Hello,

We sell toys online and want a remote control dancing robot for children. Please plan for 200,000 a year. It should look like a small armoured humanoid, move forwards and back, turn on the spot, and dance with its legs and arms moving, at one stride a second or more. We want lights in the face and chest, and at least two minutes of songs and speech.

It will run on tables and hard indoor floors at 80 mm/s or more, and must take a ramp of 1 in 25. It must not fall over when it starts or stops. The handset is a separate job; it sends 38 kHz infrared.

To suit our parcels, the robot with its arms hanging may be up to 250 mm high, 200 mm wide and 100 mm deep, and 450 g with its cells. It runs at 4.5 V from ordinary AA cells (IEC R6, up to 14.5 mm across and 50.5 mm long) and should draw about 3 W when dancing. A child must not reach the cells without a tool, and cells put in backwards must do no harm.

Most returns of toys like this are for broken limbs or for robots that arrive dead. Children will turn the arms by hand, so let them go at least 50° forwards and backwards from hanging, stay where they are put, and come to no harm if they are held while the robot dances. It should survive a 90 N pull on a hand or foot in any direction, a 0.34 N m twist at a joint, and a fall of 850 mm onto a hard floor, in a parcel or out of it. Nothing small may come loose.

Please tell us plainly where you expect it to fall short.

Regards,
Product manager

The designer's answer:

**Dancing without lifting a foot**

A robot that steps must carry its weight over one foot. At 450 g, with feet 64 mm apart, that is 4.4 N × 32 mm = 0.14 N m at each sideways joint, with several driven joints and something to sense balance. It could still trip on a rug. I keep both feet on the floor and let them roll.

Each foot gets its own motor. One motor in the body would need shafts down both legs and a reversing gear to drive the feet in opposite directions, and that one ability gives both the dance and the turn. Driven the same way, the feet carry the robot along. Driven against each other, they swing the legs about free hips. Once the legs reach their stops at ±10°, the robot turns on the spot.

Hip and ankle are 71 mm apart, so a foot travels 2 × 71 × sin 10° = 25 mm. At 109 mm/s that takes 0.23 s each way, or about two strides a second.

**A drive that fits a shoe**

The motor is a 130-size can, 20 × 15 × 25 mm. Lying down, it would need about 35 mm with its shaft, beside 38 mm of gears and two 10 mm rollers: 93 mm before walls and clearances, against a limit of 100. Standing up, it reaches into the wide shin and the shoe stays about 85 mm long.

An 8-tooth pinion turns a 24-tooth crown gear, and three stages of 10 to 32 follow: 3 × 3.2³ = 98 to 1. At a loaded 87 rpm the 24 mm wheel gives 109 mm/s.

At 410 g, with three quarters of the weight on the tyres and a friction of 1, each foot's pair of wheels slips at about 1.5 N × 12 mm = 0.018 N m. The drive is rated at 0.05, so the tyres slip before the motor stalls. If a wheel is jammed, the 0.5 A limit holds it to 0.09 N m, or 11 N on the last gear's 8 mm pitch radius. That gear is 4.3 mm wide; the stages before it carry less and are narrower.

The wheel size follows from the gears. The case reaches 10.25 mm below the axle and clears the floor by 1.75 mm. A 20 mm wheel would leave it rubbing.

**Staying upright**

A roller at the toe stands 42 mm ahead of the axle and one at the heel 17.5 mm behind it. The heel roller is 1 mm off the floor. At the foot of a 1 in 25 ramp it drops 0.7 mm, so the tyres keep their load.

I take the centre of mass as 100 mm up, over the ankle. To tip back over the heel roller it must rise 3.1 mm, which needs 0.030 J per kg. A dead stop from 0.11 m/s supplies 0.006. The robot rocks in a hard start but has too little energy to go over.

**Legs that keep the body level**

Free ankles alone would let the body pitch. A link parallel to each leg, 9 mm ahead of it, joins the gearbox to a fixed cross pin and keeps the soles flat. A rocker between the two hip levers makes the legs swing against each other.

A spring behind each ankle takes up the play: 2.8 N × 18.4 mm = 52 N mm upright, where I estimate that the hardest start asks 41. With the foot swung back the spring is 3 mm longer and gives only about 30, so it must be made stronger before release.

The 0.34 N m twist sizes these pieces:

- On the foot, it loads the leg link with 38 N when upright and 45 N at the end of the swing, where the lever shrinks to 7.6 mm. The ankle spring adds about 9 N there, which makes 54. A straight 4.2 × 3.2 mm acetal strut of that length buckles at 61 N.
- With both legs forced the same way, the rocker's 4 mm peg carries 63 N at 3.75 mm, or 38 MPa. Acetal bears that; ABS would be close to its limit.
- At the hip, the cross pin in its slot is the stop, and takes 0.34 N m / 11.7 mm = 29 N.

**Arms that give way**

Motors at the shoulders would add weight up high and more wires. A link from each hip lever to a crank on the shoulder shaft swings the arm instead: 10° × 6.6 / 4.5 = 15°, against the leg on that side.

A rigid arm would let a child's 10 N at the claw, some 82 mm down, put 180 N into the link. So the arm grips its shaft through an O-ring that slips at about 0.04 N m. The link then sees 9 N, and the arm's own weight asks only 0.01 N m. By hand the arm turns 64° each way before it meets the shoulder armour.

A 90 N pull along the arm acts 28.6 mm outside the shaft's outer bearing and bends the 11 mm hollow shaft to 20 MPa.

**Shells and gears at 200,000 a year**

This volume pays for injection moulds throughout. Shells are ABS, with PC-ABS for the legs and shoes, and have walls of mostly 1.4 to 1.6 mm and draft all round. Torso, head and arms split front and rear; legs and shoes split left and right, so that the pivots are caught as the halves close. The shells' screws enter from the back, or from the inner side of the legs and shoes.

Lenses are translucent red polycarbonate. Gears, gearboxes and linkage are acetal, which runs on steel pins and in its own greased holes. Tyres are TPE, moulded onto the wheels through four slots in each rim and joined in a band inside it. The slots need slides in the wheels' mould. The stepped drive axles are cold headed, and the cell contacts stamped.

Motors, speaker, receiver, switch, O-rings, pins and screws are bought.

**Power, sound and wires**

Three AA cells lie side by side in the back, behind a door with two tabs and a captive M2.5 screw. The plus contacts sit behind plastic lips that a cell's flat end cannot pass, and transistors also block reversed current. The slide switch is rated 0.5 A and the robot can draw 1.7, so the switch works only the transistors' gates. A resettable fuse guards the supply.

One chest board carries the controller, two motor bridges and a voice chip with 170 s of sound. The 8 ohm speaker has 11 ohm in series and stays under 0.5 W.

Motor leads run through a clip on the gearbox, a loop beside the ankle and a clip in the thigh, then through a hole that passes their plug. The arms have no wires. Cell and switch leads have loops that let the back stand 70 mm off while they are plugged in.

**Building and opening it**

Feet, legs, arms and head are built first. The torso front then takes the lens from behind and the belt from the front, and lies face down for the receiver, board and hip frame. Each leg slides onto its two pins from the side; arms, arm links, rocker and head are laid in, all in plain view. The back closes over them with six screws, and its fins and a rib keep the arm links and the rocker on their pegs. The same six screws open it for repair.

**Check against the brief**

- Size: met, at about 220 high, 177 wide and 85 mm deep, against 250, 200 and 100.
- Mass, 450 g: to be weighed once the steel shafts and links are in; without them I estimate 410 g, which leaves 40 g for what they add.
- Speed, 80 mm/s: met by calculation, at 109 forwards and back.
- Turning on the spot: to be tested, since the tyres and rollers must slide a little sideways.
- One stride a second: met by calculation, at up to two.
- Ramp, 1 in 25: met by calculation. The heel roller stays 0.3 mm clear, and the climb asks 4.4 N / 25 = 0.18 N, where the tyres grip with 3.
- No falling over: met by calculation, though it rocks back in hard starts; to be tested.
- Songs, speech and 38 kHz receiver: met, with 170 s of sound against 120.
- Lights in face and chest: a board sits behind each lens, but the lamps are not in the model yet and must be placed.
- 4.5 V: met. About 3 W: estimated at 0.7 A, or 3.2 W; to be measured.
- Cells behind a tool, and safe when reversed: met.
- Arms 50° each way: met, at 64° from straight down, or 57° forwards from the pose in which they hang. Holding and slipping: to be tested, since it depends on the O-ring's friction.
- 90 N pull: along an arm, sized for and to be tested. Along a leg, the hip sleeve, its pin and the ankle pegs have still to be worked out, then tested. Sideways at the end of a limb: missed; the plastic joints bear less. Shoulders and hips need stout steel shafts in wider-set bearings, and far stronger stops for a hand or foot pulled forwards or back, all sized for 90 N × 82 mm = 7.4 N m at the shoulder and more at the hip, at some cost in mass and room. The leg links and their pivots must become steel too, since a pull at the toe would buckle acetal.
- 0.34 N m twist: to be tested. The leg link has the thinnest margin, 54 N against 61, and its step lowers the 61 N. I can't show that acetal holds, so the steel link must be sized for this load too, with the stronger ankle spring.
- 850 mm fall: to be tested. Landing flat on the soles may crack an ankle. Legs and shoes are therefore moulded in PC-ABS, which is tougher and dearer than ABS, and drops onto the soles must show whether the ankle pegs have to grow too.
- Nothing small coming loose: to be tested. Lenses are staked or trapped and the door screw is captive. A tyre that was only stretched onto its rim could be pulled off, so each is moulded onto its wheel and locked through slots in the rim, which takes a dearer mould. Pulling at the tyres must show that they hold.
- 200,000 a year: met by the choice of processes.

Other trade-offs: moves are timed, not measured, so the robot drifts. The gearboxes are not sealed. The two motor plugs are alike, so a swap shows only in the final test.

**Before release**

The changes for the sideways pull, the stronger ankle springs and the lamps are not yet in the model that follows, and they hold up its release. So do the drops onto the soles and the pull on the tyres: a child could choke on a tyre or a piece of an ankle, and broken limbs already cause many of the returns.

design.py (build123d, millimetres) builds the pieces and their assembly, and ends with product, the parts list, where each made piece names the folder of its shop programs. Its other words: bodies: what moves as one, the first standing still; joins: how the copies of a body hold; joints: a tree, each at 0 in the pose drawn; flexible: thin and springy; rolls: how it runs on the floor; cables: drawn only; order: each copy with the way it comes from, and how far; show: about six seconds of the product at work; set: formed after fitting; along: threaded on before the wire is fixed; yearly: how many are made in a year; spec: the ratings, loads, sizes and flows of such a product; tools: tool points with their payload. Part 1 of 3:

FILE: design.py
import math
from bisect import bisect
from functools import cache
from itertools import accumulate

from build123d import *


# The shells keep the frame of the whole robot: heights count from the floor, and each half is drawn from its seam along its pull.
FRONT, REAR, LEFT, RIGHT, UP = Vector(0, -1, 0), Vector(0, 1, 0), Vector(1, 0, 0), Vector(-1, 0, 0), Vector(0, 0, 1)
SIDES = (1, -1)
ARC = "arc"  # marks the middle point of an arc in an outline
WALL, LEG_WALL, BACK_WALL, DRAFT, PLAY = 1.5, 1.6, 1.4, 1.5, 0.15  # the cell bay stiffens the back
LEAD_IN = 0.4  # chamfer where one piece enters another
GATE_ROOM = 0.5  # what is left of a gate stands no higher
INNER_R, ROOT_R = 0.6, 0.4  # inside corners between walls, and the roots of ribs and bosses
SHUT_OFF = 3  # a window's edge leans so far where the halves of its mould shut on each other

# Axes
LEG_X, SHOE_X = 29, 32
HIP_Z, SHOULDER_Z, EAR_Z = 96, 152, 189
ANKLE_Z = 25
LEG_SWING, ARM_SWING = 10, 15
ARM_REACH = 64  # by hand, until the arm meets its armour
ARM_POSE = 7  # the arms hang a little forward
LINK_Y, LINK_DROP = -9, 7.5  # the leg link's pivots lie ahead of and below hip and ankle
LINK_PIVOT, CROSS_PIN_Z = (LINK_Y, ANKLE_Z - LINK_DROP), HIP_Z - LINK_DROP

# Tapping screws and their bosses
SCREW_D, SCREW_PITCH, PILOT_D, CLEAR_D, POST_D, WELL_D, WELL_BORE = 2.3, 1, 1.95, 2.6, 4.6, 7.2, 4.9
SPIGOT, SCREW_SEAT, SCREW_L, HIP_SCREW_L, TRIM_SCREW_L, WASHER_D = 1, 2.6, 8, 6, 5, 7
HELMET_SCREWS = [(s * 14.5, 206) for s in SIDES]
TORSO_SCREWS = [(s * x, z) for x, z in ((34, 165), (27.5, 141), (6.5, 84.5)) for s in SIDES]
ARM_SCREWS = [(55, 142), (65, 113), (79.5, 84)]
LEG_SCREWS = [(-19, 39), (18.4, 42.2), (7, 85)]
SHOE_SCREWS = [(-41.5, 7), (26.6, 16.4)]
FRAME_SCREWS = [(s * 6.5, 107.5) for s in SIDES]
CASE_SCREWS = [(s * 14.3, 24.4) for s in SIDES]
PEG_D, STAKE_D, STAKE_H, TAB_T, TAB_W = 2, 3.6, 0.8, 1.3, 4.6


def level(z, u0, u1, *shape):
    """A row of a hull: its two ends on the seam, its depth, how full its sides and its crown are, how sharp its prow."""
    return (u0, z, u1, z, *shape)


def centred(z, half, *shape):
    return level(z, -half, half, *shape)


def upright(u, z0, z1, *shape):
    return (u, z0, u, z1, *shape)


def both(half):
    """A symmetric outline from its right half."""
    return [*half, *((-p[0], *p[1:]) for p in half[::-1] if p[0])]


def pair(outline):
    return [outline, [(-p[0], *p[1:]) for p in outline]]


def oblong(u0, v0, u1, v1):
    return [(u0, v0), (u1, v0), (u1, v1), (u0, v1)]


def disc(u, v, d):
    return [(u - d / 2, v), (u, v - d / 2, ARC), (u + d / 2, v), (u, v + d / 2, ARC)]


# Head: height, half width, depth in front, depth behind, fullness of sides and crown, prow
FACE_ROWS = [(167.4, 2, 13, 6, 0.4, 0.4, 0.25), (172.3, 13.5, 22, 14, 0.4, 0.4, 0.25), (176, 19.3, 26, 18, 0.42, 0.4, 0.26), (182, 20.4, 29, 21, 0.45, 0.42, 0.27), (194, 20.4, 31.3, 22.5, 0.45, 0.42, 0.27), (206, 18.5, 24.5, 19, 0.45, 0.42, 0.2)]
CAP_ROWS = [(193, 20.5, 33, 24, 0.5, 0.45, 0.2), (200, 21.6, 32, 24.5, 0.5, 0.45, 0.17), (205, 22.6, 28.8, 23.5, 0.5, 0.47, 0.11), (210, 18.6, 23.8, 20, 0.52, 0.5, 0.06), (214.5, 12.5, 16.5, 14, 0.55, 0.52, 0.03), (217, 6.5, 9, 8, 0.55, 0.55, 0.02), (217.8, 2, 2.8, 2.6, 0.55, 0.55, 0.02)]
FACE = {FRONT: [centred(z, w, d, *shape) for z, w, d, _, *shape in FACE_ROWS], REAR: [centred(z, w, d, 0.58, 0.58) for z, w, _, d, *_ in FACE_ROWS]}
CAP = {FRONT: [centred(z, w, d, *shape) for z, w, d, _, *shape in CAP_ROWS], REAR: [centred(z, w, d, 0.56, 0.56) for z, w, _, d, *_ in CAP_ROWS]}
BROW = {FRONT: both([(0, 195.2), (7.3, 198.2), (15.5, 200.2), (26, 201.3), (26, 225)]), REAR: both([(0, 200.4), (26, 201.3), (26, 225)])}
CREST_BAND = {FRONT: both([(0, 195.6), (7.2, 198.6), (9.3, 207, ARC), (13.6, 215.4), (13.6, 225)]), REAR: both([(0, 203), (8, 203), (13.6, 215.4), (13.6, 225)])}
CREST_PLAN = both([(0, -30), (4.4, -27.6), (7.8, -17), (9.2, 0.5), (7.6, 12), (0, 14.5)])
CREST_Z, CREST_RISE, BAND_RISE = 204.6, 2.3, 1.5
CREST_NOSE, CREST_STEP = both([(0, -40), (14, -40), (14, -12.4), (0, -19.5)]), 0.4  # its front lies a step lower
CREST_ROOF_HALF, CREST_ROOF = 9, [(-30, 204, 6), (-25, 209.4, 4.5), (-19, 213.5, 2.7), (-11, 217.1, 2), (-1, 218.5, 1.6), (7, 217.8, 1.8), (15, 214.8, 2)]  # inside: y, height, and its fall to each side
VISOR = both([(0, 181.9), (10.2, 185), (14, 190.6), (15.5, 198.7), (0, 194.2)])
VISOR_RISE, VISOR_SEAT = -0.2, 13
VISOR_PEGS, VISOR_ROOTS = sum(pair([(8.5, 180.6), (8.3, 199.8)]), []), sum(pair([(7.7, 184.2), (7.6, 195.8)]), [])  # both ends of each tab
CHEEK = [(11, 182.6), (14.7, 189.8), (17, 189.8), (18.4, 186), (17.6, 177.6), (11, 174.2)]
CHIN = [(0, [(15, 181.6), (29.8, 181.2), (33.5, 178.3), (33.3, 172.6), (27, 168.4), (2, 167.7)]), (12, [(9, 184.3), (21, 184), (23, 181.8), (22, 175.8), (17.5, 173), (2, 172.5)])]
CHIN_ROOM = [(0, [(-1, 180.3), (29, 179.7), (31.6, 177.6), (31.4, 173.6), (26.3, 170.2), (-1, 169.5)]), (10.2, [(-1, 182.5), (21.5, 182), (22.6, 180.6), (21.8, 176.4), (18, 174.3), (-1, 173.8)])]
EAR_HOUSING = [(16.5, 12.7), (20.4, 12.5), (23.6, 10.5, ARC), (24.9, 6.6)]  # along x, radius
EAR_D, EAR_TIP, EAR_FLANGE = 14.6, 26.8, (21, 22.3, 17.6)
NECK = [(163.3, 10), (164.8, 10), (164.9, 7.5), (172, 7.5)]  # height, radius
NECK_BORE, NECK_KEY = 11.8, (2, 7.9)  # the key's width and its distance from the axis
SPEAKER_D, SPEAKER_T, SPEAKER_Z, SPEAKER_SEAT = 27, 5, 189.5, 13
LAMP_BOARD, LAMP_Z, LAMP_SEAT, LAMP_HOLES, LAMP_SOCKET = (18, 28), 188.5, 9, [(0, s * 10.5) for s in SIDES], (0, -4.4)
LAMP_SCREWS = [(u, LAMP_Z + v) for u, v in LAMP_HOLES]

# Torso
TRUNK_ROWS = [(103, 14, 18, 14, 0.6, 0.6), (110, 25, 22, 16, 0.62, 0.6), (117, 26.3, 22, 16.5, 0.62, 0.6), (123, 26, 22.2, 16.5, 0.62, 0.6), (128, 27, 24.3, 16.8, 0.62, 0.58), (135, 31.3, 29, 17.5, 0.6, 0.5), (143, 33.2, 29.8, 18, 0.6, 0.52), (153, 33, 27.7, 18, 0.62, 0.57), (163, 32.4, 22, 17, 0.67, 0.66), (170, 31.3, 14, 12.5, 0.74, 0.78), (173.3, 29.6, 7, 6.5, 0.76, 0.85), (174.1, 26.5, 2.6, 2.6, 0.76, 0.88)]
TRUNK = {FRONT: [centred(z, w, d, *shape) for z, w, d, _, *shape in TRUNK_ROWS], REAR: [centred(z, w, d, *shape) for z, w, _, d, *shape in TRUNK_ROWS]}
PELVIS_X, HIP_WALL = 17.4, 3
PELVIS_ROWS = [(80.5, 6.5, 18.2, 11.5, 0.8), (82.2, 13.4, 20.4, 14.5, 0.85), (85.3, 17.2, 21.5, 16.5, 0.92), (93, PELVIS_X, 23.3, 18, 0.98), (110, PELVIS_X, 20.5, 15, 0.98)]
PELVIS = {FRONT: [centred(z, w, d, full, 0.62) for z, w, d, _, full in PELVIS_ROWS], REAR: [centred(z, w, d, full, 0.8) for z, w, _, d, full in PELVIS_ROWS]}
PELVIS_FLOOR = both([(0, 78), (8.8, 78), (8.8, 83.2), (4.2, 83.2), (3.6, 82.5), (0, 82.5)])
BAND = {FRONT: [centred(z, 29.5, d, 0.58, 0.56) for z, d in ((88, 25.4), (104, 25), (122, 24.2))], REAR: [centred(z, 29.5, d, 0.52, 0.52) for z, d in ((88, 16), (104, 16), (122, 15.5))]}
BELT = both([(0, 92.8), (34, 111), (34, 117.4), (0, 107)])
TRIM_T, TRIM_GAP = 1.5, 0.2
GROIN = both([(0, 78), (5.4, 78), (8.8, 97), (0, 97.5)])
GROIN_WING, ABDOMEN_STUD = [(0.5, 82), (1.4, 82), (3.8, 85.2), (2, 85.7), (0.5, 83.9)], disc(0, 121.5, 2.6)
ABDOMEN = both([(0, 110), (5.6, 110), (5.9, 119.5), (9.6, 120.8), (9.7, 125), (6.5, 128.3), (0, 127.4)])
BUCKLE = [(16, both([(0, 88.2), (7.4, 91), (10.4, 98), (11.7, 109), (7.9, 116.7), (0, 117)])), (23.6, both([(0, 88.4), (7.2, 91.2), (10.2, 98), (11.5, 109), (7.7, 116.5), (0, 116.8)])), (28.4, both([(0, 90.2), (4.9, 92.3), (7.7, 97.6), (8.2, 106.8), (5.9, 111.1), (0, 111.3)]))]
WINDOW = both([(0.8, 91.9), (4.4, 94, ARC), (6.3, 99), (6.6, 104.4), (5.2, 108.3, ARC), (1.4, 109.8)])
WINDOW_SEAT, WINDOW_TOP, WINDOW_FLANGE, RECEIVER_Z, RECEIVER_SEAT = 25.8, 31, 0.9, 101, 21.5
RECEIVER = (6, 7, 3.4)
TRIM_SCREWS = [(0, 113.6, 19.3), (0, 87.5, 16)]  # across, height, depth of the seat
NECK_HOLLOW = both([(0, 166.8), (2.6, 166.8), (14, 171.6), (20.8, 175.2), (22, 181), (0, 181)])
LENS = both([(0, 136.4), (9.4, 138, ARC), (13.8, 143.2), (16.3, 159.6), (14.5, 161.2), (8, 157.5, ARC), (0, 155.9)])
LENS_ROOM = both([LENS[0], (9.2, 138.3, ARC), LENS[2], (16.1, 158.2), (13.2, 160.3), *LENS[5:7]])  # its horns are blunter inside
LENS_RISE, LENS_SEAT = 2.5, 19
LENS_PEGS, LENS_ROOTS = sum(pair([(17.2, 141.5), (4.5, 159.6)]), []), sum(pair([(13.1, 143.1), (4.5, 155.8)]), [])  # both ends of each tab
BIB = both([(0, 131.2), (10, 133.6, ARC), (16.5, 141), (24, 157.5, ARC), (28.8, 179), (15.6, 179), (14.6, 172.5), (11.6, 166.6, ARC), (5.8, 160.2), (4.6, 162.3), (0, 162.3)])
SHIELD = both([(0, 134.4), (10, 136.3, ARC), (15.4, 142.4), (18.6, 160), (21.6, 167.5, ARC), (23.4, 179), (20, 179), (16.6, 167.6, ARC), (6.2, 159.1), (4.2, 161.7), (0, 161.7)])
RIB_STRIPE = [(22.4, 137.8), (36, 132.6), (31, 127.8), (21.2, 134.9)]
WAIST_BANDS = [[(10.6, 123), (19, 124.4, ARC), (30, 128), (30, 126.4), (19, 122.8, ARC), (10.6, 121.5)], [(10.4, 126.6), (17, 128.3, ARC), (24, 131.3), (25.2, 130.3), (17.4, 126.8, ARC), (10.4, 125.2)], [(12.1, 110), (30, 115), (30, 118.9), (16.3, 116.4), (15.7, 114.5), (12.1, 113.8)]]
PAULDRON = [upright(26, 140, 167, 11, 0.6, 0.6), upright(33, 138.8, 171.8, 16, 0.6, 0.6), upright(39, 139, 174.6, 19.3, 0.58, 0.6), upright(47, 139, 176.2, 20.8, 0.56, 0.58), upright(55, 140, 174.8, 19.3, 0.55, 0.56), upright(62, 143.5, 169.3, 14.5, 0.55, 0.55), upright(65.8, 148.5, 162.5, 8.5, 0.55, 0.55), upright(67.1, 153.2, 157.8, 2.8, 0.55, 0.55)]
ARMPIT = [(41.6, 132), (41.6, 140.4), (44.6, 151, ARC), (51.9, 159.6), (56.2, 157.1), (61.2, 153.4), (72, 152.2), (72, 132)]
ARMOUR_PANELS = [
    [(30, 166.1), (41.7, 167), (48.8, 170.4), (55.2, 178.5), (61.2, 176.4), (52.7, 166.7), (43.8, 163), (42.3, 164.1), (30, 163.9)],
    [(30, 160.8), (41.2, 160.5), (42, 156.6), (37.5, 148.3), (30, 146)],
    [(71, 156.6), (57.3, 161.3), (51.6, 163.4), (42.6, 152.4, ARC), (38.8, 136), (71, 136)],
]
ARMOUR_RIVET = (43.6, 160)
SLEEVE_WALL, SHAFT_RIB = (39.3, 41.3), (26.5, 28.5)  # the two bearings of a shoulder shaft
GUARD_ZS, GUARD_H, GUARD_DEPTH = (116, 148), 8, 5.6  # fins that keep an arm link on its pegs

# Battery bay for three IEC R6 (AA) cells, 14.5 x 50.5 at most
CELL_D, CELL_L, CELL_PITCH, CELL_Y = 14.3, 50.3, 14.6, 11
CONTACT_T, CONTACT_H, CONTACT_CORNER, CONTACT_LIP, END_W, BRIDGE_W = 0.4, 10, 1, 1.22, 9, 23.6
BRIDGE_CELLS, END_CELLS = (-CELL_PITCH / 2, CELL_PITCH / 2), (0,)
DIMPLE_D, DIMPLE_H = 2.4, 0.7  # it lies 0.5 behind the lips: a cell's pip of 1 reaches it, and its flat end does not
TAIL_W, TAIL_LEG, TAIL_HOLE = 3.2, 3.6, 1.1
SPRING_D, SPRING_WIRE, SPRING_COILS, SPRING_FREE, SPRING_FITTED = 5, 0.4, 3, 7, 2.95
BAY_X, BAY_Z0, BAY_FLOOR, BAY_WALL = 22, 107, 3.7, 1.3
BAY_Z1 = BAY_Z0 + CELL_L + SPRING_FITTED + DIMPLE_H + 2 * CONTACT_T
CONTACT_Y = CELL_Y - CONTACT_H / 2
TAIL_BEND = CONTACT_Y - BAY_FLOOR + BAY_WALL + 0.05 - CONTACT_T  # from the plate's edge to where its tail bends behind the floor
TAIL_L = TAIL_BEND + 0.75 * math.pi * CONTACT_T + TAIL_LEG
DOOR_IN, DOOR_T, DOOR_EDGE, DOOR_SCREW_Z, DOOR_TAB = 7.5, 1.4, 11.3, 103, (3.6, 1.8, 2)
DOOR_Y, DOOR_SLIDE = CELL_Y + DOOR_IN, DOOR_TAB[1] + 0.2
CAPTIVE_D, CAPTIVE_L, CAPTIVE_THREAD, CAPTIVE_NECK = 2.5, 10, 3.2, 1.8
RETAINER_D, RETAINER_BORE, RETAINER_T = 5, 2, 0.3
INSERT_D, INSERT_L, INSERT_Y, DOOR_BOSS_D = 3.5, 4, 13.6, 7  # the insert is set from inside, against a shoulder
PACK = both([(0, 96.8), (4, 96.8), (9, 99), (25, 107.4), (25, 165.8), (0, 165.8)])
SWITCH, SWITCH_Z, SWITCH_SEAT, SWITCH_TRAVEL = (8.6, 3.7, 3.5), 90, 15.2, 2
BOARD, BOARD_T, BOARD_CORNER, BOARD_Z, BOARD_SEAT, BOARD_HOLES = (32, 40), 1.6, 2, 132, 15.2, [(s * 12, -1) for s in SIDES]
BOARD_SCREWS = [(u, BOARD_Z + v) for u, v in BOARD_HOLES]
WIRE_D, CELL_WIRE_D = 0.9, 1.1  # 28 and 26 AWG
CLIP_L, CLIP_H, CLIP_T, CLIP_PINCH = 4, 2.3, 1.2, 0.1  # two ribs that grip a pair of leads
BAY_CLIP, THIGH_CLIP, CASE_CLIP = (14.1, 119), (0, 79.5), (4.8, 40)
SOCKETS = {"cells": (13.2, 13), "switch": (-13.2, 14), "left motor": (-13.2, -15), "right motor": (13.2, -15), "receiver": (0, -17.4), "lamps": (2.8, 17.4), "speaker": (-2.8, 17.4)}
PLUG_PITCH = {"cells": 2.5, "switch": 1.25, "speaker": 1.25}  # JST EH, and Molex PicoBlade of 3 and of 2 ways: no lead fits a socket of another kind

# Arm: inner and outer end on the seam, depth, fullness
UPPER_ARM = [(42.4, 142.7, 42.4, 161.3, 9.3, 0.55, 0.55), (44.2, 141.8, 50, 162, 9.6, 0.55, 0.55), (46, 140, 58, 158.5, 10, 0.55, 0.55), (47.5, 137, 61.8, 150, 9.6, 0.55, 0.55), (48.6, 133.5, 62.2, 141, 8.4, 0.55, 0.55), (49.6, 128, 63.2, 132, 7.8, 0.55, 0.55), (51.5, 120, 65.5, 124, 7.8, 0.55, 0.55)]
FOREARM = [(50, 140, 64.9, 144.8, 7, 0.58, 0.58), (47.7, 129, 70.8, 134.3, 11, 0.58, 0.58), (46.7, 119, 77.6, 123.8, 14.2, 0.58, 0.58), (47.3, 109, 83, 115, 15.8, 0.58, 0.58), (50.6, 96.5, 84.6, 104.5, 15.4, 0.58, 0.58)]
ELBOW = [(44, 131.2), (55, 129.9, ARC), (64, 135.4), (62.9, 149), (44, 149)]
CUFF = [(48, 99.8, 87.5, 109, 18, 0.58, 0.58), (49.3, 96, 86.8, 103.8, 17.6, 0.58, 0.58), (51.8, 92, 85.2, 99.1, 16, 0.58, 0.58)]
HAND = [(65.6, 74.3, 62.4, 73.9, 2.4, 0.55, 0.55), (66.3, 77, 58.8, 76.6, 5.2, 0.58, 0.58), (65.6, 81.4, 56.2, 81.6, 7.2, 0.6, 0.6), (65.8, 84.6, 55.3, 88, 9, 0.6, 0.6), (66.9, 86, 58, 97, 11, 0.62, 0.62), (68.5, 86.5, 68, 102, 12, 0.65, 0.65), (70.3, 85.8, 81.5, 100.5, 12.5, 0.65, 0.65), (71.7, 83.5, 87.6, 89.5, 12.5, 0.65, 0.65), (72, 80.5, 87.8, 79.5, 12, 0.65, 0.65), (70.8, 77.3, 84, 72.6, 10.5, 0.62, 0.62), (69.3, 73.5, 77, 68.3, 8, 0.6, 0.6), (68.9, 70.3, 71.3, 67.7, 3.5, 0.58, 0.58)]
WRIST = [(56.2, 99.4, 82.2, 105, 11.3, 0.68, 0.68), (56.6, 94.5, 83.2, 100.2, 11.3, 0.68, 0.68), (57.4, 89.6, 84.2, 95.4, 11.3, 0.68, 0.68)]  # the way from the cuff's room into the hand's
FOREARM_PANELS = [
    [(71.2, 133.3), (70.6, 128.4), (72.7, 122.1), (70.8, 114.9), (67.1, 113.5), (66.2, 106.9), (68.7, 103), (77.2, 105), (77.6, 116, ARC), (80.4, 123.4), (73, 135)],
    [(48.6, 132), (49, 128.4), (57, 123.2, ARC), (64.6, 131.4), (64.4, 136.4), (55, 133)],
]
FOREARM_LINES = [[(48.4, 125.4), (57, 120.2, ARC), (66.3, 129.6), (65.6, 129.9), (57, 121.1, ARC), (48.9, 126.1)], [(60.6, 120.1), (66.4, 113.2), (66.9, 113.8), (61.4, 120.5)]]
HAND_PLATES = [[(69, 95), (74, 90), (76.9, 86.2), (80.5, 83.5), (91, 84.6), (91, 101), (70, 99)], [(71, 80.9), (91, 79.1), (91, 80), (71, 81.8)], [(54, 80.8), (67, 81.8), (67, 82.7), (54, 81.7)], [(53, 87.8), (62.3, 90.3), (66.5, 95), (53, 94)]]
HAND_PAD = [(91, 94.9), (82.5, 91.6), (81.7, 88.3), (83.1, 86), (91, 87.8)]
ARM_END, RING_RIB, ARM_RIB = 2, (49.6, 51.8), (53.4, 55.4)  # the end wall and the last rib bear on the shaft, 11 apart
ELBOW_RIB = [(59.6, 141), (61.5, 141), (62.6, 132), (65.6, 114.6), (64.4, 114.6), (60.3, 132)]

# Leg, from its seam: height, front, back, depth outward, depth inward
THIGH_ROWS = [(70, -15.6, 11, 8.6, 10.7), (76.5, -16, 12, 9.2, 10.8), (80, -16.6, 13.4, 10.3, 11.1), (90, -17, 14, 10.5, 11.15), (96, -15.4, 13, 10, 11.15), (100.4, -11.5, 9.5, 7.2, 9), (102.8, -4.5, 3, 2.6, 3.5)]
SHIN_ROWS = [(8, -30, 29, 26.2, 21.9), (20, -28.3, 27.5, 25.8, 21.5), (33, -26, 25.5, 24.6, 20.4), (40, -24.2, 23.6, 22.2, 19.4), (48, -21.4, 21, 18, 18), (58, -18.2, 17.2, 12.9, 15.6), (65, -17, 14.6, 10.2, 12.8), (69, -17, 14.3, 10.2, 12.8), (73, -17, 14.1, 10.3, 12.9), (76.4, -17, 14, 10.4, 12.9)]
THIGH = {LEFT: [level(z, y0, y1, d, 0.68, 0.7) for z, y0, y1, d, _ in THIGH_ROWS], RIGHT: [level(z, y0, y1, d, 0.85, 0.85) for z, y0, y1, _, d in THIGH_ROWS]}
SHIN = {LEFT: [level(z, y0, y1, d, 0.62, 0.62) for z, y0, y1, d, _ in SHIN_ROWS], RIGHT: [level(z, y0, y1, d, 0.64, 0.66) for z, y0, y1, _, d in SHIN_ROWS]}
HEM = [(-36, 36.5), (-27, 33.5), (-19, 28.8, ARC), (-10, 21.6), (-7.6, 19.8), (-4.8, 10.8), (5.4, 10.8), (9.5, 21.8), (17, 30.4, ARC), (26, 33.2), (36, 34), (36, 2), (-36, 2)]
SHIN_BANDS = [[(-36, 41.5), (-26, 37.8), (-18.5, 33, ARC), (-9, 25.6), (-9, 14), (-36, 14)], [(36, 39), (25, 37.6), (17, 34.6, ARC), (9.2, 27), (9.2, 14), (36, 14)], [(-26, 55), (-18.5, 51.8), (0, 41.6, ARC), (18.5, 51), (26, 54), (26, 55.4), (18, 52.3), (0, 42.9, ARC), (-18, 53.1), (-26, 56.4)]]
SHIN_RIDGE = [(-2.4, 66), (-6.4, 40), (-7.2, 30), (-3.6, 9), (4.6, 9), (8, 30), (7.6, 40), (4.4, 66)]
SHIN_DOTS = [(0.8, 59, 3.8), (0.7, 52.6, 4.6), (0.6, 45.6, 5.4)]
GRILLE = [(-2.8, 16), (3.7, 16), (4.8, 30), (0.5, 33.8, ARC), (-3.9, 30)]
GRILLE_Z, GRILLE_PITCH, GRILLE_BARS = 17.6, 2.7, 5
FLAP_STEP = [(-12, 27.2), (0, 26.6, ARC), (12, 28.4), (12, 29.6), (0, 27.8, ARC), (-12, 28.4)]  # across the inner ankle flap
FLAP_TIP, FLAP_WALL = oblong(-9, 9, 9, 17), 1  # the tip of the outer flap is thinner inside, and so swings clear of the shoe's welt
SHIN_BADGES = [(1.6, [(6, 76), (7.8, 67.5), (6.2, 61.4)]), (2.5, [(2.9, 67), (4.4, 60.5), (3, 51.8)]), (1.4, [(6.6, 44.3), (7.2, 43.5), (8.6, 28)])]  # rise; half width and height of each corner
BADGE_SHIFT, BADGE_PROW = 0.9, 5
THIGH_PANEL, THIGH_RING = [(-20, 87.7), (-6, 87.7), (-5.4, 97.4), (-20, 100.6)], oblong(-22, 83.6, 22, 84.5)
PANEL_OFF_SEAM, PANEL_DEPTH = 3, 0.35
KNEE, KNEE_D, KNEE_TEETH, KNEE_OUT, KNEE_IN = (1, 70), 9.6, 12, 11.8, 15.3
STUB_D, STUB_FLATS, STUB_NOSE, KEY_END, STUB_TAIL = 9.4, 7.6, 5.4, 26.2, 3.3  # the hip lever's sleeve, keyed in the thigh
THIGH_FACE, SOCKET_D, TAIL_D = PELVIS_X + PLAY, 11.8, 8.6
ANKLE_D, ANKLE_CORE, ANKLE_BOSS, ANKLE_SEAT, ANKLE_FACE = 7.4, 4.4, 10.2, 14.3, 19.4
SADDLE, SADDLE_END = oblong(1.9, ANKLE_Z, 3.2, 58), 16.8  # ribs in the skirt, which land on the shoe's boss in a fall
EYE_HOOD = [(-19, 89), (-19, 91.5), (-11.5, 94.5), (-9.2, 94.5), (-4.5, 90.2), (-5.7, 89)]  # centres the leg link's eye until the cross pin is in it
LEAD_Z, PLUG_HOLE = 87.4, oblong(-3.4, 83.4, 3.2, 88.7)  # the motor's leads pass from thigh to pelvis; the hole takes a JST PH plug, 5.8 x 4.5

# A spring behind each ankle loads every pivot of the linkage one way: 2.8 N, or 52 N mm a leg, where the hardest start asks 41
PRELOAD_D, PRELOAD_WIRE, PRELOAD_COILS, PRELOAD_FREE, PRELOAD_FITTED = 5, 0.4, 7, 18, 10.4
PRELOAD_Y, PRELOAD_Z, CUP_BORE, CUP_D, CUP_H = 18.4, 29, 5.6, 7.6, 1.4

# Shoe, from its seam: height, toe, heel, depth, fullness, and how much squarer the heel is than the toe
SHOE_ROWS = [(0, -46, 36.5, 20.3, 0.76, 0.8, 0.14), (10, -44.6, 35.8, 19.9, 0.76, 0.8, 0.15), (17, -41.3, 33.6, 19, 0.72, 0.75, 0.18), (22.5, -35, 29.5, 18, 0.66, 0.68, 0.22), (26, -25.5, 24.2, 17.2, 0.65, 0.66, 0.22), (30, -15.5, 19.3, 15.6, 0.7, 0.72, 0.14), (33, -11, 17, 14, 0.72, 0.74, 0.12)]
SHOE = [level(*row, 0, skew) for *row, skew in SHOE_ROWS]
SOLE_Z, SHOE_TOP = 1.8, [(-40, 29), (-14.2, 29), (-13.2, 25), (-10, 25), (-9, 26), (-4.5, 26), (-4, 29), (40, 29), (40, 40), (-40, 40)]
TOE_SPRING = [(-60, 4.4), (-29, SOLE_Z)]
SOLE = [(-60, -4), *TOE_SPRING, (-17.6, SOLE_Z), (-17.4, 3.9), (20.4, 3.9), (20.6, SOLE_Z), (45, SOLE_Z), (45, -4)]
HEEL_SHELF = oblong(12.2, 27.55, 32, 30)  # rests on the gearbox, over the drive axle
WELTS = [(0.7, [(-58, 18.2), (-29, 17), (-26, 13.4), (-12, 12.6), (-8, 15.4), (13, 15.4), (19, 18.5), (44, 19.8)]), (1.15, [(-58, 14.2), (-30, 13), (-27, 9.6), (-10, 8.4), (-7, 10.6), (13, 10.6), (20, 12.4), (44, 12.8)]), (1.55, [(-58, 8.4), (-29, 5.8), (-16, 5.2), (44, 5.2)])]
ROLLER_D, ROLLER_W, HEEL_LIFT = 10, 8, 1  # the heel roller clears the floor, so that the tyres keep their load
TOE_ROLLER, HEEL_ROLLER = (-31.6, ROLLER_D / 2), (28, ROLLER_D / 2 + HEEL_LIFT)

# Gearbox, module 0.5
MODULE, SHIFT, BACKLASH = 0.5, 0.3, 0.06
PINION_TEETH, CROWN_TEETH, SMALL_TEETH, LARGE_TEETH = 8, 24, 10, 32
CENTRES = MODULE * (SMALL_TEETH + LARGE_TEETH) / 2
WHEEL_D, WHEEL_W, WHEEL_X, RIM_D, RIM_RING = 24, 3.6, 10.4, 19.4, 0.6
TYRE_SLOT, TYRE_BAND = oblong(-2, 1.6, 2, 2.9), 2.2  # the tyre passes the rim in four slots, and its band inside reaches so far below the rim's surface
AXLE_Y, AXLE_Z, AXLE_L, PIN_D, PIN_L = CENTRES, WHEEL_D / 2, 28, 2, 18
PRESS, RUN, AXLE_CHAMFER = -0.05, 0.12, 0.3  # a bore against its shaft
AXLE_JOURNAL, AXLE_SEAT, AXLE_COLLAR = 2.6, 3, (4, 0.8)  # the wheels' seats are thinner than the journals, and the gear's is thicker
CASE_IN, CASE_OUT, CHAMBER_R, CASE_WALL = 7.6, 8.7, 8.9, 1.2
MOTOR_D, MOTOR_FLATS, MOTOR_L, MOTOR_EDGE, MOTOR_Z, MOTOR_SHAFT, TERMINAL_X = 20, 15, 25, 0.6, 25, 8, 6.2  # the 130 can
CRADLE_D, CRADLE_TOP = MOTOR_D + 0.2, MOTOR_Z + MOTOR_L + 0.1
PINION_L, PINION_FLOOR = 5, 0.9  # pressed on until the shaft meets its floor
PINION_Z = MOTOR_Z - MOTOR_SHAFT - PINION_FLOOR
LARGE_W, SECOND_L, THIRD_L, THIRD_NOSE = 1.6, 8.6, 6.25, 0.6
WEB_GATE, GATE_SINK = 4.7, GATE_ROOM + 0.2
CROWN_ROOT, CROWN_BACK, CROWN_END = 2.85, 4.1, -0.4
SECOND_X, THIRD_X, OUTPUT_X = 1.2, -7.4, -1.15
OUTPUT_W = 4.3  # 11 N and 30 MPa on a tooth with the motor stalled at its limit of 0.5 A
CASE_LUG, LINK_PEG_D = (-23.2, 10), 3

# Linkage
HIP_PIN_D, HIP_PIN_L, CROSS_PIN_D, CROSS_PIN_L = 4, 50, 3, 60
LINK_T, LINK_W, EYE_D = 2, 4.4, 5.4
LINK_X, STRUT_T, STRUT_W, STRUT_SLEEVE = SHOE_X - CASE_OUT - 0.1, 3.2, 4.2, 8.6
STRUT_CRANK = (37, 51)  # between these it steps outward, over the motor
LEVER_X, LEVER_T, LEVER_R, FORK_TIP, CRANK_R, CRANK_W = 9.2, 2.4, 6.6, (12.8, 3.6), 4.5, 4.4
ARM_LINK_X = LEVER_X - PLAY - LINK_T
ARM_LINK = [(LEVER_R, HIP_Z), (4.4, 100), (-1.5, 103.6), (-CRANK_R, SHOULDER_Z)]  # from behind the hip, round the cell bay, to the front of the shoulder: an arm swings against its leg
ROCKER_Y, ROCKER_T, ROCKER_BALL, ROCKER_PEG, ROCKER_EYE, ROCKER_HUB = 10.8, 2.4, 3.4, 4, 6.3, 3.6
ROCKER_REACH, ROCKER_BACK = LEVER_X + LEVER_T / 2, ROCKER_Y + ROCKER_T / 2 + PLAY
FRAME_HUB, FRAME_W, FRAME_SEAT, FRAME_T, FRAME_WALL = ARM_LINK_X - 0.25, 3.8, 8.6, 2, 1.6
SHAFT_D, JOURNAL_D, COLLAR_D, SHAFT_CORE, FIN_T = 4, 11, 14, 4, 1.6
RING_BORE, RING_CORD, GROOVE_D, GROOVE_W = 8.5, 1.5, 8.7, 2  # an O-ring, squeezed by a sixth: the arm slips at 0.04 N m, and its weight asks 0.01


def tan(degrees):
    return math.tan(math.radians(degrees))


def spot(pull, u, v, w=0):
    """The point w along the pull from (u, v) on the seam."""
    return (Vector(u, 0, v) if pull.Y else Vector(0, u, v) if pull.X else Vector(u, v, 0)) + pull * w


def eased(rows, trim, count):
    """Rows at even steps, on curves that pass through the given ones and never overshoot them."""
    steps = [max(math.dist(a[:2], b[:2]), math.dist(a[2:4], b[2:4]), abs(a[4] - b[4])) for a, b in zip(rows, rows[1:])]
    rates = [[(v - u) / h for u, v in zip(a, b)] for a, b, h in zip(rows, rows[1:], steps)]
    slopes = [rates[0], *([2 * p * q / (p + q) if p * q > 0 else 0 for p, q in zip(a, b)] for a, b in zip(rates, rates[1:])), rates[-1]]
    run, out = [0, *accumulate(steps)], []
    for i in range(count):
        s = trim[0] + i * (run[-1] - sum(trim)) / (count - 1)
        k = min(max(bisect(run, s) - 1, 0), len(steps) - 1)
        t, h = (s - run[k]) / steps[k], steps[k]
        out.append([(1 + 2 * t) * (1 - t) ** 2 * a + t * (1 - t) ** 2 * h * p + t * t * (3 - 2 * t) * b + t * t * (t - 1) * h * q for a, b, p, q in zip(rows[k], rows[k + 1], slopes[k], slopes[k + 1])])
    return out


def arch(a, b, top, side, crown, prow, skew, lean):
    """One section of a hull: from a over top to b, and straight back along the seam."""
    mid, half, rise = (a + b) / 2, (b - a) / 2, top - (a + b) / 2
    draft = min(lean * side * rise.length / half.length, 0.5 * (1 - crown - skew))
    flanks = [[mid + half * (s * u) + rise * w for u, w in ((1, 0), (1 - draft, side + s * skew), (crown + s * skew, 1 - prow), (0, 1))] for s in (-1, 1)]
    if prow:
        return Wire([Edge.make_bezier(*flanks[0]), Edge.make_bezier(*flanks[1][::-1]), Edge.make_line(b, a)])
    at = lambda f, t: f[0] * (1 - t) ** 3 + f[1] * (3 * t * (1 - t) ** 2) + f[2] * (3 * t * t * (1 - t)) + f[3] * t**3
    points = [at(flanks[0], k / 3) for k in range(4)] + [at(flanks[1], k / 3) for k in (2, 1, 0)]
    return Wire([Edge.make_spline(points, [flanks[0][1] - a, b - flanks[1][1]], parameters=list(range(7)), scale=False), Edge.make_line(b, a)])


def lofted(sections, ruled=False):
    """A loft whose flat faces are true planes."""
    return Solid(Shell([Face(face.outer_wire()) if face.is_planar else face for face in Solid.make_loft(sections, ruled).faces()]))


def hull(pull, rows, inset=0.0, past=0.0):
    """A smooth half body that stands on the seam, drafted all round. inset shrinks it (a room) or grows it (a raised panel); past carries it through the seam."""
    rows, count = [(*r, 0, 0)[:9] for r in rows], 2 * len(rows)
    square = [(spot(pull, *p[2:4]) - spot(pull, *p[:2])).normalized().cross((spot(pull, *q[:2]) - spot(pull, *p[:2])).normalized()).length for p, q in (rows[:2], rows[:-3:-1])]
    rows = eased(rows, [max(inset, 0) * e * e for e in square], count)
    rails = [[spot(pull, *r[:2]), spot(pull, *r[2:4]), spot(pull, (r[0] + r[2]) / 2, (r[1] + r[3]) / 2, r[4])] for r in rows]
    sections = []
    for k, (row, (a, b, top)) in enumerate(zip(rows, rails)):
        ways = [(q - p).normalized() for p, q in zip(rails[max(k - 1, 0)], rails[min(k + 1, count - 1)])]
        across = (b - a).normalized()
        along = pull.cross(across) * math.copysign(1, pull.cross(across).dot(ways[0] + ways[1]))
        ways[2] = (ways[2] - across * ways[2].dot(across)).normalized()
        top += along * (row[4] * tan(DRAFT) * (1 - 2 * k / (count - 1)))
        a, b, top = (p + (toward - way * toward.dot(way)).normalized() * inset for p, toward, way in zip((a, b, top), (across, -across, -pull), ways))
        rise = top - (a + b) / 2
        sink = rise * (past / rise.dot(pull))
        steep = 1 / max(min(abs(way.dot(along)) for way in ways[:2]), 0.3)
        sections.append(arch(a - sink, b - sink, top, *row[5:], tan(DRAFT) * steep))
    return lofted(sections)


def closed_wire(outline, points):
    """Lines through the points, and arcs where their outline marks them."""
    edges = []
    for k, p in enumerate(outline):
        after = (k + 1) % len(outline)
        if ARC in p:
            edges.append(Edge.make_three_point_arc(points[k - 1], points[k], points[after]))
        elif ARC not in outline[after]:
            edges.append(Edge.make_line(points[k], points[after]))
    return Wire(edges)


def ring(pull, outline, w, grow=0.0):
    """An outline of lines and arcs at the depth w, grown all round."""
    flat = [complex(*p[:2]) for p in outline]
    sense = math.copysign(1, sum((p.conjugate() * q).imag for p, q in zip(flat, flat[1:] + flat[:1])))
    points = []
    for p, q, r in zip(flat[-1:] + flat, flat, flat[1:] + flat[:1]):
        m, n = (e / abs(e) * -1j * sense for e in (q - p, r - q))
        q += (m + n) * grow / max(1 + (m.conjugate() * n).real, 0.3)
        points.append(spot(pull, q.real, q.imag, w))
    return closed_wire(outline, points)


def prism(pull, outline, start=-2, end=38, grow=0.0, draft=0.7, true_at=18):
    """An outline drawn along the pull. It narrows by draft, and has its true size at the depth true_at."""
    return lofted([ring(pull, outline, w, grow + (true_at - w) * tan(draft)) for w in (start, end)], ruled=True)


def rib(pull, outline, start=-2, end=38):
    """A rib or pad inside a shell: true at its free end, thicker toward the wall."""
    return prism(pull, outline, start, end, draft=-0.6, true_at=start)


def rod(pull, u, v, d, start, end, draft=0.0):
    """A pin, boss or hole along the pull, d across at its start, widening by draft."""
    plane, length = Plane(spot(pull, u, v, start), z_dir=pull * math.copysign(1, end - start)), abs(end - start)
    return Solid.make_cone(d / 2, d / 2 + length * tan(draft), length, plane) if draft else Solid.make_cylinder(d / 2, length, plane)


def pilot(pull, u, v, start, end):
    """The cored hole that a tapping screw cuts its thread in."""
    return rod(pull, u, v, PILOT_D, start, end, -0.55)


def post(pull, u, v, start):
    return rod(pull, u, v, POST_D, start, 36, 0.6) - pilot(pull, u, v, start - 0.5, start + 17)


def turned(axis, profile, pull=None):
    """A profile of (place along the axis, radius), turned all round, or only on the side of the seam that pull names."""
    out = pull.cross(axis.direction) if pull else Plane(axis.position, z_dir=axis.direction).x_dir
    outline = [(profile[0][0], 0), *profile, (profile[-1][0], 0)]
    return Solid.revolve(Face(closed_wire(outline, [axis.position + axis.direction * at + out * r for at, r, *_ in outline])), 180 if pull else 360, axis)


def mouth(pull, u, v, d, at, into, size=LEAD_IN):
    """The lead-in of a hole of the diameter d, which starts at that depth and goes on into (1 or -1) the piece."""
    return rod(pull, u, v, d - 0.2, at + into * (size + 0.1), at - into * 0.05, 45)


def peg(pull, u, v, d, start, end):
    """A pin with a lead-in at its end."""
    way = math.copysign(1, end - start)
    return turned(Axis(spot(pull, u, v, start), pull * way), [(0, d / 2), (abs(end - start) - LEAD_IN, d / 2), (abs(end - start), d / 2 - LEAD_IN)])


def clip(pull, u, v, d, start, end):
    """Two ribs that pinch a pair of upright leads of the diameter d between them."""
    half = d - CLIP_PINCH / 2
    return [prism(pull, oblong(u + s * half, v - CLIP_L / 2, u + s * (half + CLIP_T), v + CLIP_L / 2), start, end, draft=0) for s in SIDES]


def cut_to(solid, *limits):
    with BuildPart() as kept:
        add(solid)
        add(limits, mode=Mode.INTERSECT)
    return kept.part


def corners(body, hollow=False, least=40):
    """The edges at which the faces of a body turn by more than least degrees: outward, or into a hollow."""
    sides, found = {}, []
    for face in body.faces():
        for edge in face.edges():
            sides.setdefault(edge, []).append(face)
    for edge, faces in sides.items():
        if len(faces) == 2 and edge.length > 0.01:
            first, second = (face.normal_at(edge @ 0.5) for face in faces)
            if first.get_angle(second) > least and (first.cross(second).dot(edge % 0.5) < 0) == hollow:
                found.append(edge)
    return found


def rounded(body, pick, radius=INNER_R, **kind):
    """Rounds those corners of a body whose middle passes pick. The corners of a room are the inside corners of the piece round it."""
    with BuildPart() as soft:
        add(body)
        if radius:
            fillet([edge for edge in corners(soft.part, **kind) if pick(edge @ 0.5)], radius)
    return soft.part


def above(pull, depth=0.0):
    """Picks what lies beyond that depth along the pull."""
    return lambda point: point.dot(pull) > depth


def relief(pull, rows, rise, outlines):
    """Panels that stand proud of a hull."""
    return cut_to(hull(pull, rows, -rise), *(prism(pull, o, draft=0.6) for o in outlines))


def depth_of(solid, pull, u, v):
    return max(p.dot(pull) for p, _ in solid.find_intersection_points(Axis(spot(pull, u, v), pull)))


def mirrored(part, plane=Plane.YZ):
    with BuildPart() as other:
        add(part)
        mirror(about=plane, mode=Mode.REPLACE)
    return other.part


def posts(pull, places):
    return [post(pull, u, v, -2) for u, v in places]


def spigots(pull, places):
    """The tips of the posts, which enter the wells of the other half and locate it."""
    return [rod(pull, u, v, POST_D - 0.1, -SPIGOT, 0.5, 0.6) - rod(pull, u, v, SCREW_D, -2, 1) for u, v in places]


def wells(pull, places):
    return [rod(pull, u, v, WELL_D, -2, 36, 0.6) for u, v in places]


def well_bores(pull, places):
    return [rod(pull, u, v, d, *span) for u, v in places for d, *span in ((POST_D + 0.1, -1, SPIGOT), (CLEAR_D, 0, SCREW_SEAT + 1), (WELL_BORE, SCREW_SEAT, 36, 0.6))]


def stakes(pull, places, seat, staked):
    """Pegs through the tabs of a lens, with their heads as staked, or as long as they are moulded."""
    if staked:
        return [rod(pull, u, v, d, *span) for u, v in places for d, *span in ((PEG_D, seat + TAB_T + 0.5, seat, -1), (STAKE_D, seat, seat - STAKE_H))]
    return [rod(pull, u, v, PEG_D, seat + TAB_T + 0.5, seat - STAKE_H * (STAKE_D / (PEG_D - 0.1)) ** 2, -1) for u, v in places]


def lens_cup(rows, rise, outline, inside, seat, pegs, roots, pips):
    """A lens with a skirt, four tabs, and pips inside that spread the light."""
    inner = hull(FRONT, rows, WALL - rise)
    with BuildPart() as room:
        add(rounded(cut_to(inner, prism(FRONT, inside, seat - 1, grow=-PLAY - 1.2, draft=1.2)), above(FRONT, seat - 0.9), least=20))
        add([rod(FRONT, u, v, 1.2, w := depth_of(inner, FRONT, u, v) - 0.9, w + 2.2, 12) for u, v in pips], mode=Mode.SUBTRACT)
    with BuildPart() as tabs:  # cut from a flange with a rounded root
        add(prism(FRONT, outline, seat, seat + 2 * TAB_T, grow=-PLAY - 0.02, draft=1.2))
        add(rod(FRONT, 0, pegs[0][1], 80, seat, seat + TAB_T))
        fillet([edge for edge in corners(tabs.part, hollow=True) if abs((edge @ 0.5).dot(FRONT) - seat - TAB_T) < 0.01], INNER_R)
        with BuildSketch(Plane.XZ.offset(seat)):
            for peg, root in zip(pegs, roots):
                with Locations((Vector(peg) + Vector(root)) / 2):
                    SlotCenterToCenter(math.dist(peg, root), TAB_W, rotation=math.degrees(math.atan2(root[1] - peg[1], root[0] - peg[0])))
            with Locations(pegs):
                Circle((PEG_D + PLAY) / 2, mode=Mode.SUBTRACT)
        extrude(amount=3 * TAB_T, mode=Mode.INTERSECT)
    with BuildPart() as lens:
        add(cut_to(hull(FRONT, rows, -rise), prism(FRONT, outline, seat, grow=-PLAY, draft=1.2)))
        add(tabs.part)
        add(room.part, mode=Mode.SUBTRACT)
    return lens.part


# ---- Head

EAR_AXIS, NECK_AXIS = Axis((0, 0, EAR_Z), LEFT), Axis.Z


def chin(profiles):
    (_, middle), (x, side) = profiles
    return lofted([Wire.make_polygon([spot(FRONT, at * (1 - 0.002 * w), z, w) for w, z in points]) for at, points in ((-x, side), (0, middle), (x, side))], ruled=True)


def ear_pockets(grow=0.0):
    x0, x1, d = EAR_FLANGE
    profile = [(x0 - 0.6, 1), (x0 - 0.1, d / 2 + 0.2), (x1 + 0.1, d / 2 + 0.2), (x1 + 0.15, EAR_D / 2 + 0.1), (EAR_TIP, EAR_D / 2 + 0.1)]
    return [turned(EAR_AXIS, [(s * x, r + grow) for x, r in profile]) for s in SIDES]

def neck_key():
    """A rib in the chest enters a notch in the neck's flange, and keeps the head from turning."""
    return oblong(-NECK_KEY[0] / 2, NECK[0][0] - 0.2, NECK_KEY[0] / 2, NECK[1][0] + 0.7)


def crest_opening():
    return prism(UP, CREST_PLAN, CREST_Z - 0.1, 223, grow=PLAY, true_at=214)


def helmet_room(pull, inset=WALL):
    with BuildPart() as room:
        add(hull(pull, FACE[pull], inset, past=1))
        add(cut_to(hull(pull, CAP[pull], inset, past=1), prism(pull, BROW[pull], grow=-inset)))
        add(rod(UP, 0, 0, NECK_BORE + 2 * (WALL - inset), NECK[0][0] - 1, NECK[-1][0] + 3))
    return room.part


def helmet_skin(pull):
    with BuildPart() as skin:
        add(hull(pull, FACE[pull]))
        add(cut_to(hull(pull, CAP[pull]), prism(pull, BROW[pull])))
        add(relief(pull, CAP[pull], BAND_RISE, [CREST_BAND[pull]]))
        add([turned(EAR_AXIS, [(s * x, *rest) for x, *rest in EAR_HOUSING], pull) for s in SIDES])
        add(turned(NECK_AXIS, NECK, pull) - prism(pull, oblong(-12, 160, 12, NECK[0][0] + 0.05), draft=-1, true_at=0))
        if pull is FRONT:
            add(relief(FRONT, FACE[FRONT], 0.9, pair(CHEEK)))
            add(chin(CHIN))
    return skin.part


def crest_shelves(pull):
    return [rib(pull, o) for o in pair(oblong(6.5, CREST_Z - 1.6, 9.5, CREST_Z - 0.4))]


def make_helmet_front(staked=True):
    with BuildPart() as room:
        add([helmet_room(FRONT), chin(CHIN_ROOM)])
        add(posts(FRONT, HELMET_SCREWS) + crest_shelves(FRONT), mode=Mode.SUBTRACT)
        add([post(FRONT, u, v, LAMP_SEAT) for u, v in LAMP_SCREWS], mode=Mode.SUBTRACT)
        add([rod(FRONT, u, v, STAKE_D, VISOR_SEAT + TAB_T, 36, 1) for u, v in VISOR_PEGS], mode=Mode.SUBTRACT)
    with BuildPart() as helmet:
        add(helmet_skin(FRONT))
        add(room.part, mode=Mode.SUBTRACT)
        add([prism(FRONT, VISOR, 5), crest_opening(), *ear_pockets()], mode=Mode.SUBTRACT)
        add(prism(FRONT, neck_key(), NECK_KEY[1] - 0.2, 12, grow=PLAY, draft=-1, true_at=NECK_KEY[1]), mode=Mode.SUBTRACT)
        add(spigots(FRONT, HELMET_SCREWS) + stakes(FRONT, VISOR_PEGS, VISOR_SEAT, staked))
    return helmet.part


def make_helmet_rear():
    grille = [(r * math.cos(math.tau * k / n), SPEAKER_Z + r * math.sin(math.tau * k / n)) for r, n in ((0, 1), (4.2, 6), (8.4, 12)) for k in range(n)]
    with BuildPart() as seat:
        add(rod(REAR, 0, SPEAKER_Z, SPEAKER_D + 2.6, SPEAKER_SEAT - 2, 36, 1.2))
        add([rod(REAR, 0, SPEAKER_Z, SPEAKER_D + 0.2, SPEAKER_SEAT, 0, 1.2), rod(REAR, 0, SPEAKER_Z, SPEAKER_D - 2, SPEAKER_SEAT - 1, 37, -1.2)], mode=Mode.SUBTRACT)
    with BuildPart() as room:
        add(helmet_room(REAR))
        add([*wells(REAR, HELMET_SCREWS), *crest_shelves(REAR), seat.part], mode=Mode.SUBTRACT)
    with BuildPart() as helmet:
        add(helmet_skin(REAR))
        add(room.part, mode=Mode.SUBTRACT)
        add([crest_opening(), *ear_pockets(), *well_bores(REAR, HELMET_SCREWS)], mode=Mode.SUBTRACT)
        add([rod(REAR, u, v, 1.6, 14, 30) for u, v in grille], mode=Mode.SUBTRACT)
    return helmet.part


def make_visor():
    pips = [(s * x, z + x * 0.27) for s in SIDES for x in (2, 5.2, 8.4) for z in (185.2, 188.1, 191)]
    return lens_cup(FACE[FRONT], VISOR_RISE, VISOR, VISOR, VISOR_SEAT, VISOR_PEGS, VISOR_ROOTS, pips)


def crest_body(inset, grow, start):
    with BuildPart() as body:
        add([hull(pull, CAP[pull], inset) for pull in (FRONT, REAR)])
        add(prism(UP, CREST_PLAN, start, 224, grow=grow, true_at=214), mode=Mode.INTERSECT)
    return body.part


def crest_room():
    """The hollow under the crest's roof."""
    half = CREST_ROOF_HALF
    roof = lofted([ring(REAR, [(half, CREST_Z - 12), (half, z - fall), (0, z, ARC), (-half, z - fall), (-half, CREST_Z - 12)], y) for y, z, fall in CREST_ROOF])
    return rounded(cut_to(roof, prism(UP, CREST_PLAN, CREST_Z - 1, 224, grow=-1.2, true_at=214)), above(UP, CREST_Z - 0.9), least=25)


def make_crest():
    with BuildPart() as crest:
        add(crest_body(-CREST_RISE, 0, CREST_Z))
        add(prism(UP, CREST_NOSE, CREST_Z - 1, 224, draft=-0.7, true_at=214) - hull(FRONT, CAP[FRONT], CREST_STEP - CREST_RISE), mode=Mode.SUBTRACT)
        add(crest_body(WALL + 0.25, 1.1, CREST_Z))  # a shoulder under the helmet's wall
        add(crest_room(), mode=Mode.SUBTRACT)
    return crest.part


def make_ear_cap():
    x0, x1, d = EAR_FLANGE
    top, r = EAR_TIP - x0, EAR_D / 2
    with BuildPart() as cap:
        with BuildSketch(Plane.XZ):
            with BuildLine():
                Polyline((0, top - 1.5), (r - 1.4, top - 2), (r - 1.3, 0), (d / 2, 0), (d / 2, x1 - x0), (r, x1 - x0), (r - 0.06, top - 1.3), (r - 0.7, top - 0.7), (r - 2, top - 0.6), (r - 2.2, top - 0.3))
                TangentArc((0, top), (r - 2.2, top - 0.3), tangent=(1, 0))
                Line((0, top), (0, top - 1.5))
            make_face()
        revolve(axis=Axis.Z)
        add(prism(UP, oblong(d / 2 - GATE_ROOM, -d / 2, d, d / 2), -1, top, draft=-1, true_at=0), mode=Mode.SUBTRACT)  # a flat for the gate
    return cap.part


# ---- Torso


@cache
def armour():
    """The front of the left shoulder armour."""
    with BuildPart() as skin:
        add(body := hull(FRONT, PAULDRON))
        add(relief(FRONT, PAULDRON, 0.8, ARMOUR_PANELS))
        add(rod(FRONT, *ARMOUR_RIVET, 1.5, 15, depth_of(body, FRONT, *ARMOUR_RIVET) + 0.6))
    return skin.part


def pack(inset=0.0, start=0.0):
    """The bulge of the back over the three cells."""
    r = DOOR_IN + DOOR_T - inset
    plan = both([(CELL_PITCH + r + 0.3, start), (CELL_PITCH + r, CELL_Y), (CELL_PITCH + r * math.sqrt(0.5), CELL_Y + r * math.sqrt(0.5), ARC), (CELL_PITCH, CELL_Y + r)])
    return prism(UP, plan, 90, 170, draft=0)


def torso_skin(pull):
    left = armour() if pull is FRONT else mirrored(armour(), Plane.XZ)
    with BuildPart() as skin:
        add(hull(pull, TRUNK[pull]))
        add(hull(pull, PELVIS[pull]))
        add(cut_to(hull(pull, BAND[pull], 0 if pull is FRONT else -TRIM_T), prism(pull, BELT)))
        add([left, mirrored(left)])
        add(relief(pull, TRUNK[pull], 1, pair(RIB_STRIPE)))
        if pull is FRONT:
            add(relief(FRONT, TRUNK[FRONT], 0.5, [o for band in WAIST_BANDS for o in pair(band)]))
            add(relief(FRONT, TRUNK[FRONT], 1.2, [BIB]))
            add(relief(FRONT, TRUNK[FRONT], 2.1, [SHIELD]))
            add(prism(FRONT, WINDOW, 15, WINDOW_SEAT, grow=WINDOW_FLANGE, true_at=WINDOW_SEAT))
            add(prism(FRONT, oblong(0.05 - PELVIS_X, CROSS_PIN_Z - 2.9, PELVIS_X - 0.05, CROSS_PIN_Z + 2.9), 2, 2.8 - LINK_Y, true_at=0))  # covers the cross pin
        else:
            add(relief(REAR, TRUNK[REAR], 1.2, pair([(21, 167), (28, 167), (28.8, 179), (21, 179)])))
            add(cut_to(pack(), prism(REAR, PACK, grow=-0.3)))
        add(prism(pull, NECK_HOLLOW, draft=-0.7, true_at=0), mode=Mode.SUBTRACT)
    return skin.part


def torso_room(pull, inset=WALL, radius=INNER_R):
    left = hull(pull, PAULDRON, inset, past=1)
    with BuildPart() as room:
        add(hull(pull, TRUNK[pull], inset, past=1))
        add(hull(pull, PELVIS[pull], inset, past=1))
        add(rounded(cut_to(hull(pull, BAND[pull], inset, past=1), prism(pull, BELT, grow=-inset)), above(pull), radius))
        add([left, mirrored(left)])
        add(prism(pull, NECK_HOLLOW, grow=inset, draft=-0.7, true_at=0), mode=Mode.SUBTRACT)
    return room.part


def pack_room(share=1.0):
    """The hollow under the door, to that share of its wall."""
    return cut_to(pack(DOOR_T + 1.2 * share), prism(REAR, PACK, 5, grow=-0.3 - WALL * share))


def half_bore(side, z, d, x0, x1):
    """A bore along x on the seam, which runs out in a point at each end."""
    return turned(Axis((0, 0, z), LEFT), [(side * x, r) for x, r in ((x0 - 1, 0.5), (x0 - 0.3, d / 2), (x1 + 0.2, d / 2), (x1 + 0.9, 0.5))])


def bore_flare(side, z, d, x0, x1):
    """The lead-in of a half bore, along its two edges on the seam."""
    r = d / 2
    outline = both([(0, r + LEAD_IN), (1.6, r - 0.4), (1.6, 0.4 - r), (0, -r - LEAD_IN)])
    return lofted([ring(LEFT * side, [(u * k, z + v * k) for u, v in outline], x) for x, k in ((x0 - 0.9, 0.5), (x0 - 0.25, 1), (x1 + 0.15, 1), (x1 + 0.8, 0.5))], ruled=True)


def torso_bores():
    """Half bores on the seam for the neck, the shoulder shafts and the hip sleeves."""
    neck = turned(NECK_AXIS, [(NECK[1][0] - 0.5, NECK[-1][1] + 0.1), (171, NECK[-1][1] + 0.1)])
    shoulders = [bore(s, SHOULDER_Z, JOURNAL_D + 0.25, *span) for span in (SHAFT_RIB, SLEEVE_WALL) for s in SIDES for bore in (half_bore, bore_flare)]
    return [neck, *shoulders, *(half_bore(s, HIP_Z, STUB_D + 0.35, PELVIS_X - HIP_WALL, PELVIS_X + 1) for s in SIDES)]


def torso_ribs(pull):
    """The ribs at the shoulder shafts, the thick walls at the hips, and the floor that ties the lowest bosses to the pelvis."""
    spans = ((SHAFT_RIB, TORSO_SCREWS[2][1] + 1.7, 180), (SLEEVE_WALL, 135, 180), ((PELVIS_X - HIP_WALL, PELVIS_X - 0.4), 82, HIP_Z + 8))
    return [*(rib(pull, o) for (x0, x1), z0, z1 in spans for o in pair(oblong(x0, z0, x1 - 0.1, z1))), rib(pull, PELVIS_FLOOR)]


def torso_roots(pull, bosses):
    """Picks the roots of the ribs at the shoulder shafts, and of the bosses at those places."""
    on_rib = lambda p: p.Z > SHOULDER_Z and any(abs(abs(p.X) - x) < 0.3 for x in (SHAFT_RIB[0], *SLEEVE_WALL))
    on_boss = lambda p: any(PILOT_D < 1.2 * math.dist((p.X, p.Z), at[:2]) < WELL_BORE for at in bosses)
    return lambda p: p.dot(pull) > 1 and (on_rib(p) or on_boss(p))


def armpits(pull):
    return [prism(pull, o, draft=-0.6) for o in pair(ARMPIT)]


def pin_slots():
    """The cross pin is laid to the bottom of these slots, and the motor leads after it into their flared mouths."""
    r, z = CROSS_PIN_D / 2 + 0.08, CROSS_PIN_Z
    lean, tip = tan(SHUT_OFF), -2.2  # the finger between the slot and the hip's bore ends short of the seam
    outline = [(1, z - r - (1 - LINK_Y) * lean - 0.3), (LINK_Y, z - r), (LINK_Y - r, z, ARC), (LINK_Y, z + r), (tip, z + r + (tip - LINK_Y) * lean), (tip, z + r + 2), (1, z + r + 2.2)]
    return [prism(LEFT * s, outline, PELVIS_X - HIP_WALL - 0.8, PELVIS_X + 1.1, draft=0) for s in SIDES]
